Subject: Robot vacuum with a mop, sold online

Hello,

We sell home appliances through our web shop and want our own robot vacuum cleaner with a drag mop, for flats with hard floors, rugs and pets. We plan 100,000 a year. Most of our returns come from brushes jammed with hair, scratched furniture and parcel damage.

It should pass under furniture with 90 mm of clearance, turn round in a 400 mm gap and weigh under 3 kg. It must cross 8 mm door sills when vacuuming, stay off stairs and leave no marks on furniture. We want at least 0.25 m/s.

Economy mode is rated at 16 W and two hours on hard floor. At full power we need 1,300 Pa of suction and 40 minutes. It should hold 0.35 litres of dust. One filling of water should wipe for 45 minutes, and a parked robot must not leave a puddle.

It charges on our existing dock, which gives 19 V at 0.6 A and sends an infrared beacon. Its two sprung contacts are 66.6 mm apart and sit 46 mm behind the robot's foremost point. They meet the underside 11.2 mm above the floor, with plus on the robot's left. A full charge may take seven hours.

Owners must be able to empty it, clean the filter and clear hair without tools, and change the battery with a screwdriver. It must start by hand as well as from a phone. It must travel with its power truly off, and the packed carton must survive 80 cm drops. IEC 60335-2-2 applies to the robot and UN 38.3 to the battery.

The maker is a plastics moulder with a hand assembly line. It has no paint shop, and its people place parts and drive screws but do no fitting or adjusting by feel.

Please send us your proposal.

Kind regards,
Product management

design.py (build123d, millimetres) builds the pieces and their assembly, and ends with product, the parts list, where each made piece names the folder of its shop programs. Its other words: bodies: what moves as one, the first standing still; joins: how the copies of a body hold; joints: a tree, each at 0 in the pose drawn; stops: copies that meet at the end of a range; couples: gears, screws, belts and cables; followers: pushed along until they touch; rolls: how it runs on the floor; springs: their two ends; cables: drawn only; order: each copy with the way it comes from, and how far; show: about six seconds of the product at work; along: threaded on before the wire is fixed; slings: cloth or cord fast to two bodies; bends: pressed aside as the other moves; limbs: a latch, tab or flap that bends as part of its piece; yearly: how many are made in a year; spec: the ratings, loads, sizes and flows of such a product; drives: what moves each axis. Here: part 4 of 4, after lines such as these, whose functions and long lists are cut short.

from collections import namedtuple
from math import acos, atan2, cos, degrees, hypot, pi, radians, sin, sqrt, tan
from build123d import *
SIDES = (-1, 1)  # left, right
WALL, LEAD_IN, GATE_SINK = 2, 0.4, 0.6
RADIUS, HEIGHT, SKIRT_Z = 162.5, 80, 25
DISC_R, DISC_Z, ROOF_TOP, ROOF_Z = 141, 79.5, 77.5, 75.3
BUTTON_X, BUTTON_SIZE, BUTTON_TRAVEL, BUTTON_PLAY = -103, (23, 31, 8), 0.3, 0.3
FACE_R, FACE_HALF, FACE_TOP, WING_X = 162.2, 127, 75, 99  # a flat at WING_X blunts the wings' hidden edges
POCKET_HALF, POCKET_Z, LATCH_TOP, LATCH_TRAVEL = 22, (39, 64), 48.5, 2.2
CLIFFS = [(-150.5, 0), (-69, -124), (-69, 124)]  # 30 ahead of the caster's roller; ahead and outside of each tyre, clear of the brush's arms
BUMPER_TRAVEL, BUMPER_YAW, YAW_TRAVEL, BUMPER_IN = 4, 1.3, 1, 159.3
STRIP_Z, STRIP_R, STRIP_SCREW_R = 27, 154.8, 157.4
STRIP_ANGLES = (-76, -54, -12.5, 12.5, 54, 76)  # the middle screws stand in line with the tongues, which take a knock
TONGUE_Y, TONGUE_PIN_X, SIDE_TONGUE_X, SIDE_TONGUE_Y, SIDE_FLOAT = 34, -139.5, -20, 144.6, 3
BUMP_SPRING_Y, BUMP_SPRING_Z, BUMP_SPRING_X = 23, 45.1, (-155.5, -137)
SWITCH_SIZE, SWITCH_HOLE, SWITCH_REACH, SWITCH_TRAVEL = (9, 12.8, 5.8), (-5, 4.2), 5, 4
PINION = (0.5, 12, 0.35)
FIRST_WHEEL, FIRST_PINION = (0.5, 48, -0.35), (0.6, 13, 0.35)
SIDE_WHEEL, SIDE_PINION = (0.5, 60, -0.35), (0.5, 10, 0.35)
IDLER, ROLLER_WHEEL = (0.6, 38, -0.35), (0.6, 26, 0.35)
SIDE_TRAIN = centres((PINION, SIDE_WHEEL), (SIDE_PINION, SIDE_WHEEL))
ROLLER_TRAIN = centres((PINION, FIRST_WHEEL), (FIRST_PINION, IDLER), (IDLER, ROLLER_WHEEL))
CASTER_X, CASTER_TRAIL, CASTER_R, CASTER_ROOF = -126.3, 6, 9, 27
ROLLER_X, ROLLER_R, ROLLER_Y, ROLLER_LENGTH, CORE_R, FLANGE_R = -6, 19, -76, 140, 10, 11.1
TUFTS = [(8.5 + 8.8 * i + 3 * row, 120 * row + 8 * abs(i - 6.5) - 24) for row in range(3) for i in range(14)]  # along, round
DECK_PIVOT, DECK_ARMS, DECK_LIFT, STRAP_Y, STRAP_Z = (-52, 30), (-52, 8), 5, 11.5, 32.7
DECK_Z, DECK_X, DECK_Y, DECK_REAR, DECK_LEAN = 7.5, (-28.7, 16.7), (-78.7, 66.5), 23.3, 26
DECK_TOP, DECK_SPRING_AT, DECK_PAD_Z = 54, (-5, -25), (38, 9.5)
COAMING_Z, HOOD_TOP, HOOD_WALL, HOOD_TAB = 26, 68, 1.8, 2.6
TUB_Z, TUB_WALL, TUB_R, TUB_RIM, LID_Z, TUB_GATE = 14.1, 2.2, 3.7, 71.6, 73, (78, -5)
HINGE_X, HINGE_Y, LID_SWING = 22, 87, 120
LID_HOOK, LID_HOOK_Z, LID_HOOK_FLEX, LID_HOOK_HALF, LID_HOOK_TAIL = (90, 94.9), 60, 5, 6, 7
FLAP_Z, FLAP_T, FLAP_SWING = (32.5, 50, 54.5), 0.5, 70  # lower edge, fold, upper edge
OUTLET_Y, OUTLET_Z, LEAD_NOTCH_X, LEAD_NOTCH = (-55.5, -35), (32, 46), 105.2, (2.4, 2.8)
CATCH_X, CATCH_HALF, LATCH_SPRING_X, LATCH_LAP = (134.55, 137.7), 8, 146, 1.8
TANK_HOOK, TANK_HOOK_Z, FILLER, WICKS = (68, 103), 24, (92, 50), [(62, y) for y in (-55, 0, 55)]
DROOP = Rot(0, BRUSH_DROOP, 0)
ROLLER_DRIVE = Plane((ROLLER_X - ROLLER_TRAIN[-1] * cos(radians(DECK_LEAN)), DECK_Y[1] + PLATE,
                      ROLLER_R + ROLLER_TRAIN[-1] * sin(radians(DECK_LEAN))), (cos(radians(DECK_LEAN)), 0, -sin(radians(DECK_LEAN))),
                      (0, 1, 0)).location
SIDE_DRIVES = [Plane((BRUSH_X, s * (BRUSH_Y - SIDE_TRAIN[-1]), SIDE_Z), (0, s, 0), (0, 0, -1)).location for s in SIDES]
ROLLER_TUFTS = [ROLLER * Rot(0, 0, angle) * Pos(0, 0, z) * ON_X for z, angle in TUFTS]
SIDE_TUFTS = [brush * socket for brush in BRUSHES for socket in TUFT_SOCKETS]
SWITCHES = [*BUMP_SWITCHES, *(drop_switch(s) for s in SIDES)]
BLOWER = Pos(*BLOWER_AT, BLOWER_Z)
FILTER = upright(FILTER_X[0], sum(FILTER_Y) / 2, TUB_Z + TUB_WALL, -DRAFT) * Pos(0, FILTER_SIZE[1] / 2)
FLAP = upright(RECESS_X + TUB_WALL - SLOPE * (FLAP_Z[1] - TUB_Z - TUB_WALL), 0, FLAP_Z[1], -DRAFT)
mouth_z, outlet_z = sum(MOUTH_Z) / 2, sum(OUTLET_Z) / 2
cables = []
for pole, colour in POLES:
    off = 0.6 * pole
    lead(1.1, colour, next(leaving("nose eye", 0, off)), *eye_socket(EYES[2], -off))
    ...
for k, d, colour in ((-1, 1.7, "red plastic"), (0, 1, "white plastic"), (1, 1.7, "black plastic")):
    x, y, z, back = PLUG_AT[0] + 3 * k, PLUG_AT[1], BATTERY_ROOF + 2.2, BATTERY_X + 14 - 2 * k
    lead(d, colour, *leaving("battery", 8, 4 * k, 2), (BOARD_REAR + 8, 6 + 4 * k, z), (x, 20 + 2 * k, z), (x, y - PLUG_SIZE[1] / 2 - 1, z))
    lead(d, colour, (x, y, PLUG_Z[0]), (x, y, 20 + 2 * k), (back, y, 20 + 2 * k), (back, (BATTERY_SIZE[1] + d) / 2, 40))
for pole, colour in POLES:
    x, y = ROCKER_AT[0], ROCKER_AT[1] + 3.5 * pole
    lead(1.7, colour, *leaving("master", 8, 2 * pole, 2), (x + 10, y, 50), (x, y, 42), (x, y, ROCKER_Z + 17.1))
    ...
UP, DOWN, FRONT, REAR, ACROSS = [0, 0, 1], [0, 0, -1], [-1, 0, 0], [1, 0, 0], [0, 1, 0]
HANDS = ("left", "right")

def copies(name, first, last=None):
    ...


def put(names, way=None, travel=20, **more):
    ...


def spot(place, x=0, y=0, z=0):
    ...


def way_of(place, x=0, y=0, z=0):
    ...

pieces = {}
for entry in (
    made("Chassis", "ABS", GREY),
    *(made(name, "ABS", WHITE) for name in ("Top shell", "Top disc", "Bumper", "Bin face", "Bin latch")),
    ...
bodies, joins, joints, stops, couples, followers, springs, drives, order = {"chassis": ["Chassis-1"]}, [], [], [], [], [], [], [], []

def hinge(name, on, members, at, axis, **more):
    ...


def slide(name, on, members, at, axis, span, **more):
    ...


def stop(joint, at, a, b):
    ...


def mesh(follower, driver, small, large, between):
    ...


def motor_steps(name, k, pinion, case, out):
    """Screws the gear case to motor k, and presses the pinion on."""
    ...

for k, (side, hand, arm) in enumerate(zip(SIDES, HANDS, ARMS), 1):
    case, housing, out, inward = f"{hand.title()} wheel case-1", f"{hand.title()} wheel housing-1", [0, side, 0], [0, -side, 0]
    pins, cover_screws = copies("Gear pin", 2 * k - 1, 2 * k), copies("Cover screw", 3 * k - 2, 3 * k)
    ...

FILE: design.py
# Side brushes; they turn toward each other at the front
for k, (side, hand, box) in enumerate(zip(SIDES, HANDS, SIDE_DRIVES), 1):
    brush, axis, tufts = f"{hand} brush", [0, 0, side], copies("Side bristle tuft", 2 * k - 1, 2 * k)
    hinge(brush, "chassis", [f"Brush hub-{k}", f"Side output gear-{k}", *tufts], spot(box, SIDE_TRAIN[1]), axis)
    hinge(f"{hand} side gear", "chassis", [f"Side gear-{k}"], spot(box, SIDE_TRAIN[0]), axis)
    hinge(f"{hand} side rotor", "chassis", [f"Side motor rotor-{k}", f"Pinion-{k + 2}"], spot(box), axis)
    mesh(f"{hand} side gear", brush, SIDE_PINION, SIDE_WHEEL, [f"Side gear-{k}", f"Side output gear-{k}"])
    mesh(f"{hand} side rotor", f"{hand} side gear", PINION, SIDE_WHEEL, [f"Pinion-{k + 2}", f"Side gear-{k}"])
    drives.append({"joint": brush, "by": [f"Side motor-{k}", f"Side motor rotor-{k}"], "rated": 0.03, "peak": 0.1, "speed": 1020})
    joins.append([f"Brush hub-{k}", f"Side output gear-{k}", "snap"])
    joins += [[tuft, f"Brush hub-{k}", "press"] for tuft in tufts]  # each tuft is driven in on a wire staple
    order.append({"group": f"{hand} side drive", "steps": [
        *motor_steps("Side motor", k, f"Pinion-{k + 2}", f"Side case-{k}", DOWN), put(f"Side gear pin-{k}", DOWN, 14), put(f"Side gear-{k}", DOWN, 12),
        put(f"Side output gear-{k}", DOWN, 14), put(f"Side cover-{k}", DOWN, 20)]})
    order.append({"group": f"{hand} side brush",
                  "steps": [put(f"Brush hub-{k}"), *(put(tuft, way_of(place * DROOP, 1), 11) for tuft, place in zip(tufts, SIDE_TUFTS[2 * k - 2:]))]})

# Brush deck
roller_tufts = copies("Roller bristle tuft", 1, len(TUFTS))
hinge("deck", "chassis", ["Brush deck-1", "Roller motor-1", "Roller case-1", "Roller cover-1", "Roller cap-1", "Brush guard-1", "Guard lip-1",
                          "Duct bellows-1", "Bearing inner ring-3", "Bearing outer ring-4", "Cover screw-7",
                          *copies("Gear pin", 5, 6), *copies("Roller motor screw", 1, 2), *copies("Roller drive screw", 1, 2)],
                          [DECK_PIVOT[0], 0, DECK_PIVOT[1]], [0, -1, 0], range=[0, DECK_LIFT])
hinge("roller", "deck", ["Roller core-1", "Roller gear-1", "Bearing outer ring-3", "Bearing inner ring-4", *roller_tufts],
      [ROLLER_X, 0, ROLLER_R], [0, -1, 0])
hinge("idler", "deck", ["Idler gear-1"], spot(ROLLER_DRIVE, ROLLER_TRAIN[1]), [0, -1, 0])
hinge("roller first gear", "deck", ["First gear-3"], spot(ROLLER_DRIVE, ROLLER_TRAIN[0]), [0, -1, 0])
hinge("roller rotor", "deck", ["Roller motor rotor-1", "Roller pinion-1"], spot(ROLLER_DRIVE), [0, -1, 0])
mesh("idler", "roller", IDLER, ROLLER_WHEEL, ["Idler gear-1", "Roller gear-1"])
mesh("roller first gear", "idler", FIRST_PINION, IDLER, ["First gear-3", "Idler gear-1"])
mesh("roller rotor", "roller first gear", PINION, FIRST_WHEEL, ["Roller pinion-1", "First gear-3"])
drives.append({"joint": "roller", "by": ["Roller motor-1", "Roller motor rotor-1"], "rated": 0.05, "peak": 0.2, "speed": 7200})
stop("deck", 0, "Brush deck-1", "Chassis-1")
stop("deck", DECK_LIFT, "Brush deck-1", "Chassis-1")
springs.append({"copy": "Deck spring-1", "from": ["deck", [*DECK_SPRING_AT, DECK_TOP]], "to": ["chassis", [*DECK_SPRING_AT, HOOD_TOP - WALL]]})
joins += [["Bearing outer ring-3", "Roller core-1", "press"], ["Brush guard-1", "Brush deck-1", "snap"], ["Guard lip-1", "Brush guard-1", "glue"],
          ["Bearing outer ring-4", "Roller cover-1", "press"], ["Mouth gasket-1", "Deck hood-1", "glue"],
          ["Duct bellows-1", "Brush deck-1", "glue"], ["Duct bellows-1", "Deck hood-1", "glue"]]
joins += [[tuft, "Roller core-1", "press"] for tuft in roller_tufts]  # each tuft is driven in on a wire staple
order += [
    {"group": "roller cover", "steps": [put("Roller cover-1"), put(["Bearing inner ring-4", "Bearing outer ring-4"], [0, -1, 0], 8)]},
    {"group": "roller drive", "steps": [
        *motor_steps("Roller motor", 1, "Roller pinion-1", "Roller case-1", ACROSS), put(copies("Gear pin", 5, 6), ACROSS, 16), put("First gear-3", ACROSS, 14),
        put("Idler gear-1", ACROSS, 14), put("Roller gear-1", ACROSS, 24),
        put("@roller cover", ACROSS, 8), put("Cover screw-7", ACROSS, 12)]},
    {"group": "deck", "steps": [put("Brush deck-1"), put("@roller drive", ACROSS, 45), put(copies("Roller drive screw", 1, 2), ACROSS, 24),
                                put("Duct bellows-1", REAR, 6), put("Deck spring-1", UP, 6), put("Deck hood-1", path=[[2.1, 0, 0], [0, 0, 45]]),
                                put("Mouth gasket-1", REAR, 6)]},
    {"group": "roller", "steps": [put("Roller core-1"), *(put(tuft, way_of(place, z=1), 5) for tuft, place in zip(roller_tufts, ROLLER_TUFTS)),
                                  put(["Bearing inner ring-3", "Bearing outer ring-3"], [0, -1, 0], 8), put("Roller cap-1", [0, -1, 0], 8)]},
    {"group": "guard", "steps": [put("Brush guard-1"), put("Guard lip-1", DOWN, 12)]},
]

# Caster
hinge("caster", "chassis", ["Caster fork-1", "Caster stem-1", "Caster clip-1", "Caster axle-1"], [CASTER_X, 0, CASTER_ROOF], UP)
hinge("caster roller", "caster", ["Caster roller-1"], [CASTER_X + CASTER_TRAIL, 0, CASTER_R], [0, -1, 0])
joins += [["Caster stem-1", "Caster fork-1", "press"], ["Caster axle-1", "Caster fork-1", "snap"]]
order += [{"group": "caster roller", "steps": [put("Caster roller-1"), put("Caster axle-1", ACROSS, 20)]},
          {"group": "caster", "steps": [put("Caster fork-1"), put("Caster stem-1", UP, 10), put("@caster roller", DOWN, 16)]}]

# Bumper, sensor rail and start button
# The bumper floats: a blow on the nose slides it onto both switches. A blow on a flank swings it about the far pin, which is a short slide and
# a yaw; that moves the near striker 1.7 and leaves the far switch open
bodies["bumper"] = ["Bumper-1", "Sensor window-1", "Buffer strip-1", "Retaining strip-1", *copies("Strip screw", 1, len(STRIP_ANGLES))]
joints.append({"name": "bumper", "type": "turn-slide", "on": "chassis", "moves": "bumper", "at": [TONGUE_PIN_X, 0, STRIP_Z], "axis": REAR,
               "about": UP, "range": {"slide": [0, BUMPER_TRAVEL], "turn": [-BUMPER_YAW, BUMPER_YAW]}, "after": {"bumper.slide": YAW_TRAVEL}})
for joint, at in (("slide", 0), ("slide", BUMPER_TRAVEL), ("turn", -BUMPER_YAW), ("turn", BUMPER_YAW)):
    stop(f"bumper.{joint}", at, "Retaining strip-1", "Chassis-1")
for k, (side, hand) in enumerate(zip(SIDES, HANDS), 1):
    ends = [[x, side * BUMP_SPRING_Y, BUMP_SPRING_Z] for x in BUMP_SPRING_X]
    springs.append({"copy": f"Bumper spring-{k}", "from": ["bumper", ends[0]], "to": ["chassis", ends[1]]})
    slide(f"{hand} bump switch", "chassis", [f"Switch plunger-{k}"], spot(SWITCHES[k - 1], z=SWITCH_SIZE[2] / 2), REAR, [0, SWITCH_TRAVEL])
    followers.append({"joint": f"{hand} bump switch", "between": [f"Switch plunger-{k}", "Bumper-1"], "toward": -1})
# The key only rests on the plunger, and can lift off it by its play
slide("button", "chassis", ["Button-1", "Start switch plunger-1"], [BUTTON_X, 0, ROOF_TOP], DOWN, [-BUTTON_PLAY, BUTTON_TRAVEL],
      holds_by=["Start switch plunger-1", "Start switch-1"])
stop("button", -BUTTON_PLAY, "Button-1", "Top shell-1")
stop("button", BUTTON_TRAVEL, "Start switch plunger-1", "Start switch-1")
joins += [["Sensor window-1", "Bumper-1", "glue"], ["Buffer strip-1", "Bumper-1", "glue"], ["Top disc-1", "Top shell-1", "glue"],
          ["Start switch-1", "Button board-1", "solder"], ["Battery pad-1", "Chassis-1", "glue"]]
# These three latch by clips of their own
joins += [["Master switch-1", "Chassis-1", "press"], ["Battery socket-1", "Chassis-1", "press"], ["Battery plug-1", "Battery socket-1", "press"]]
order += [
    {"group": "bumper", "steps": [put("Bumper-1"), put("Sensor window-1", FRONT, 40), put("Buffer strip-1", FRONT, 40)]},
    {"group": "button board", "steps": [put("Button board-1"), put(["Start switch-1", "Start switch plunger-1"], UP, 6)]},
    {"group": "top", "steps": [put("Top shell-1"), put("Top disc-1", UP, 6), put("Button-1", DOWN, 10), put("@button board", DOWN, 10),
                               put(copies("Button board screw", 1, 2), DOWN, 10)]},
]

# Bin
bin_screws, grommets, sleeves = copies("Face screw", 1, 4), copies("Blower grommet", 1, 3), copies("Blower sleeve", 1, 3)
slide("bin", "chassis", ["Bin tub-1", "Bin face-1", "Mouth flap-1", "Blower cover-1", "Blower-1", "Outlet gasket-1", "Latch spring-1", *bin_screws,
                         *grommets, *sleeves, *copies("Blower screw", 1, 3), *copies("Lid pin", 1, 2), *copies("Bin contact", 1, 2),
                         *copies("Lead grommet", 1, 2), *copies("Ring terminal", 5, 6)],
      [80, 0, TUB_Z], REAR, [0, 160], comes_out=True, after={"latch": LATCH_TRAVEL}, holds_by=["Bin latch-1", "Top shell-1"])
slide("latch", "bin", ["Bin latch-1"], [LATCH_SPRING_X, 0, LATCH_TOP], DOWN, [0, LATCH_TRAVEL])
limbs = [{"name": "flap", "of": "Mouth flap-1", "box": [[-40, -20, -1], [40, 0, 2]], "at": spot(FLAP, z=FLAP_T), "axis": [0, -1, 0],
          "range": [0, FLAP_SWING]}]
for side, hand in zip(SIDES, HANDS):
    x, (y0, y1) = LID_HOOK[0], sorted(side * (LID_HOOK[1] + v) for v in (-1, 2.5))
    limbs.append({"name": f"{hand} lid catch", "of": "Bin lid-1",
                  "box": [[x - LID_HOOK_HALF - 1, y0, LID_HOOK_Z - LID_HOOK_TAIL - 1], [x + LID_HOOK_HALF + 1, y1, LID_Z - 0.1]],
                  "at": [x, side * (LID_HOOK[1] + 1), LID_Z], "axis": [side, 0, 0], "range": [0, LID_HOOK_FLEX]})
unlatched = {"latch": LATCH_TRAVEL, "bin": 160, "left lid catch": LID_HOOK_FLEX, "right lid catch": LID_HOOK_FLEX}
hinge("lid", "bin", ["Bin lid-1", "Lid gasket-1"], [HINGE_X, 0, TUB_RIM], [0, -1, 0], range=[0, LID_SWING], after=unlatched,
      holds_by=["Bin lid-1", "Bin tub-1"])
slide("filter", "bin", ["Filter frame-1", "Filter pleats-1", "Filter foam-1", "Filter mesh-1"], spot(FILTER), UP, [0, 58], comes_out=True,
      after=unlatched | {"lid": LID_SWING}, holds_by=["Filter foam-1", "Bin tub-1"])
hinge("blower", "bin", ["Blower impeller-1"], spot(BLOWER), UP)
drives.append({"joint": "blower", "by": ["Blower-1", "Blower impeller-1"], "rated": 0.008, "peak": 0.015, "speed": 108000})
stop("bin", 0, "Bin tub-1", "Chassis-1")
stop("filter", 0, "Filter frame-1", "Bin tub-1")
stop("latch", 0, "Bin latch-1", "Bin face-1")
stop("latch", LATCH_TRAVEL, "Bin latch-1", "Bin face-1")
stop("lid", LID_SWING, "Bin lid-1", "Bin tub-1")
springs.append({"copy": "Latch spring-1", "from": ["bin", [LATCH_SPRING_X, 0, POCKET_Z[0] + 0.15]],
                "to": ["latch", [LATCH_SPRING_X, 0, LATCH_TOP - WALL]]})
joins += [["Filter pleats-1", "Filter frame-1", "glue"], ["Filter foam-1", "Filter frame-1", "glue"], ["Filter mesh-1", "Filter foam-1", "glue"],
          ["Blower cover-1", "Bin tub-1", "weld"],
          ["Outlet gasket-1", "Blower-1", "glue"], ["Lid gasket-1", "Bin lid-1", "glue"], ["Mouth flap-1", "Bin tub-1", "glue"]]
joins += [[f"Lead grommet-{k}", "Bin tub-1", "glue"] for k in (1, 2)]
joins += [[f"Lid pin-{k}", "Bin tub-1", "press"] for k in (1, 2)]
order += [
    {"group": "filter", "steps": [put("Filter frame-1"), put("Filter pleats-1", FRONT, 12), put("Filter foam-1", FRONT, 5),
                                  put("Filter mesh-1", FRONT, 3)]},
    {"group": "blower", "steps": [put(["Blower-1", "Blower impeller-1"]), put(grommets, UP, 6), put(sleeves, UP, 6),
                                  put("Outlet gasket-1", REAR, 5)]},
    {"group": "latch", "steps": [put("Bin latch-1"), put("Latch spring-1", DOWN, 9)]},
    {"group": "face", "steps": [put("Bin face-1"), put("@latch", FRONT, 30)]},
    {"group": "lid", "steps": [put("Bin lid-1"), put("Lid gasket-1", DOWN, 6)]},
    {"group": "bin", "steps": [
        put("Bin tub-1"), put("Mouth flap-1", path=[[3, 0, 0], [0, 0, 42]]),
        put("@blower", UP, 56), put(copies("Blower screw", 1, 3), UP, 54), put(copies("Lead grommet", 1, 2), UP, 6),
        put("Blower cover-1", UP, 6), put("@filter", UP, 58), put("@face", REAR, 40), put(copies("Bin contact", 1, 2), FRONT, 6),
        put(copies("Ring terminal", 5, 6), FRONT, 6), put(bin_screws, FRONT, 12), put("@lid", UP, 22), put("Lid pin-1", [0, -1, 0], 10),
        put("Lid pin-2", ACROSS, 10)]},
]

# Mop
wicks, tapes = copies("Wick", 1, len(WICKS)), copies("Cloth fastener", 1, 2)
joins += [["Tank lid-1", "Water tank-1", "weld"], ["Tank plug-1", "Tank lid-1", "press"], ["Tank lid-1", "Chassis-1", "snap"],
          ["Vent valve-1", "Tank plug-1", "press"],
          *([wick, "Water tank-1", "press"] for wick in wicks), *([tape, "Water tank-1", "glue"] for tape in tapes)]
joins += [[tape, "Mop cloth-1", "sew"] for tape in tapes]  # hook and loop: the cloth peels off for washing
order.append({"group": "mop", "steps": [put("Water tank-1"), put("Tank lid-1", UP, 6), put("Tank plug-1", UP, 6), put("Vent valve-1", UP, 6),
                                        put(wicks, DOWN, 6), put(tapes, DOWN, 4), put("Mop cloth-1", DOWN, 4)]})

# Cliff sensors
cliffs = range(1, len(CLIFFS) + 1)
for k in cliffs:
    panes = copies("Cliff window", 2 * k - 1, 2 * k)
    joins += [[pane, f"Cliff holder-{k}", "glue"] for pane in panes]
    order.append({"group": f"cliff holder {k}", "steps": [put(f"Cliff holder-{k}"), put(panes, UP, 8)]})

# Main line; the gearboxes and pivots are greased as they are closed
order += [
    put("Chassis-1"), put("Master switch-1", DOWN, 20), put(copies("Charging pad", 1, 2), UP, 50), put(copies("Contact leaf", 1, 2), UP, 30),
    put(copies("Ring terminal", 1, 4), UP, 50), put(copies("Pad screw", 1, 4), UP, 50), put(copies("Leaf screw", 1, 2), UP, 40),
    *(put(f"@cliff holder {k}", UP, 50) for k in cliffs), put(copies("Cliff board", 1, len(CLIFFS)), UP, 50),
    put(copies("Cliff screw", 1, 2 * len(CLIFFS)), UP, 50), put("@caster", DOWN, 30), put("Caster clip-1", FRONT, 8),
    put("@left side drive", UP, 55), put("@right side drive", UP, 55), put(copies("Side drive screw", 1, 4), UP, 45),
    put("@deck", UP, 70), put(copies("Pivot strap", 1, 2), UP, 30), put(copies("Strap screw", 1, 4), UP, 35),
    put(copies("Hood screw", 1, 3), UP, 55),
    put("@left drive", UP, 62), put("@right drive", UP, 62), put("@left housing", UP, 40), put("@right housing", UP, 40),
    put(copies("Housing screw", 1, 6), UP, 50), put(copies("Wheel spring", 1, 2), UP, 10),
    put("Sensor rail-1", UP, 30), put(copies("Rail screw", 1, 4), UP, 30), put(copies("Proximity board", 1, 5), UP, 15),
    put(copies("Proximity screw", 1, 5), UP, 20),
    *(put([f"Detector switch-{k}", f"Switch plunger-{k}"], UP, 20) for k in (1, 2)), put(copies("Switch screw", 1, 2), UP, 25),
    put(copies("Bumper spring", 1, 2), FRONT, 10),
    put("Battery socket-1", UP, 16), put("Main board-1", UP, 10), put(copies("Board screw", 1, 4), UP, 12),
    put("@bin", REAR, 160), put("@top", UP, 50), put(copies("Shell screw", 1, 6), DOWN, 60),
    put("@bumper", FRONT, 165), put("Retaining strip-1", path=[[0, 0, -2.8], [-2, 0, 0], [0, 0, -20]]), put(copies("Strip screw", 1, 6), DOWN, 22),
    put("Battery pad-1", DOWN, 42), put("Battery plug-1", DOWN, 42), put("Battery-1", DOWN, 40), put("Battery hatch-1", DOWN, 8),
    put(copies("Hatch screw", 1, 2), DOWN, 12),
    put("@roller", path=[[0, -5, 0], [0, 0, -40]]), put("@guard", DOWN, 30), put("@left side brush", DOWN, 8), put("@right side brush", DOWN, 8),
    put("@mop", DOWN, 20),
]

product = {
    "name": "Robot vacuum cleaner",
    "yearly": 100000,
    "pieces": pieces,
    "bodies": bodies,
    "joins": joins,
    "joints": joints,
    "stops": stops,
    "couples": couples,
    "followers": followers,
    "springs": springs,
    "limbs": limbs,
    "slings": [["Duct bellows-1", "deck", "chassis"]],
    "bends": [[f"Contact leaf-{k}", f"Bin contact-{k}"] for k in (1, 2)] + [["Side bristle tuft-2", name] for name in ("Tyre-1", "Wheel hub-1")],
    "drives": drives,
    "rolls": {"along": FRONT, "wheels": [["left wheel", "Tyre-1"], ["right wheel", "Tyre-2"], ["caster roller", "Caster roller-1"]]},
    "cables": cables,
    "order": order,
    "show": [
        {"move": {"button": BUTTON_TRAVEL}, "light": True, "seconds": 0.3},
        {"move": {"button": 0, "flap": 60, "roll": 260, "left brush": 720, "right brush": 720, "roller": 1440, "blower": 1440}, "seconds": 2,
         "steady": True},
        {"move": {"bumper.slide": YAW_TRAVEL}, "seconds": 0.1},
        {"move": {"bumper.turn": BUMPER_YAW}, "seconds": 0.2},
        {"move": {"bumper.slide": BUMPER_TRAVEL, "bumper.turn": 0, "deck": DECK_LIFT}, "seconds": 0.3},
        {"move": {"bumper.slide": 0, "deck": 0, "roll": 120, "caster": 180, "left brush": 1080, "right brush": 1080, "roller": 2160,
                  "blower": 2160}, "seconds": 1.2},
        {"move": {"flap": 0, "latch": LATCH_TRAVEL}, "seconds": 0.3},
        {"move": unlatched, "seconds": 0.9},
        {"move": {"lid": LID_SWING}, "seconds": 0.7},
        {"move": {"filter": 50}, "seconds": 0.5},
    ],
    "spec": {"size": [2 * RADIUS, None, HEIGHT], "grams": 2500, "volts": 14.4, "watts": 16, "run_hours": 2,
             "flows": [{"of": "air", "in": [DECK_REAR - 6, 0, mouth_z], "out": [FACE_R - 15, sum(OUTLET_Y) / 2, outlet_z], "open": {"flap": 60}}]},
}
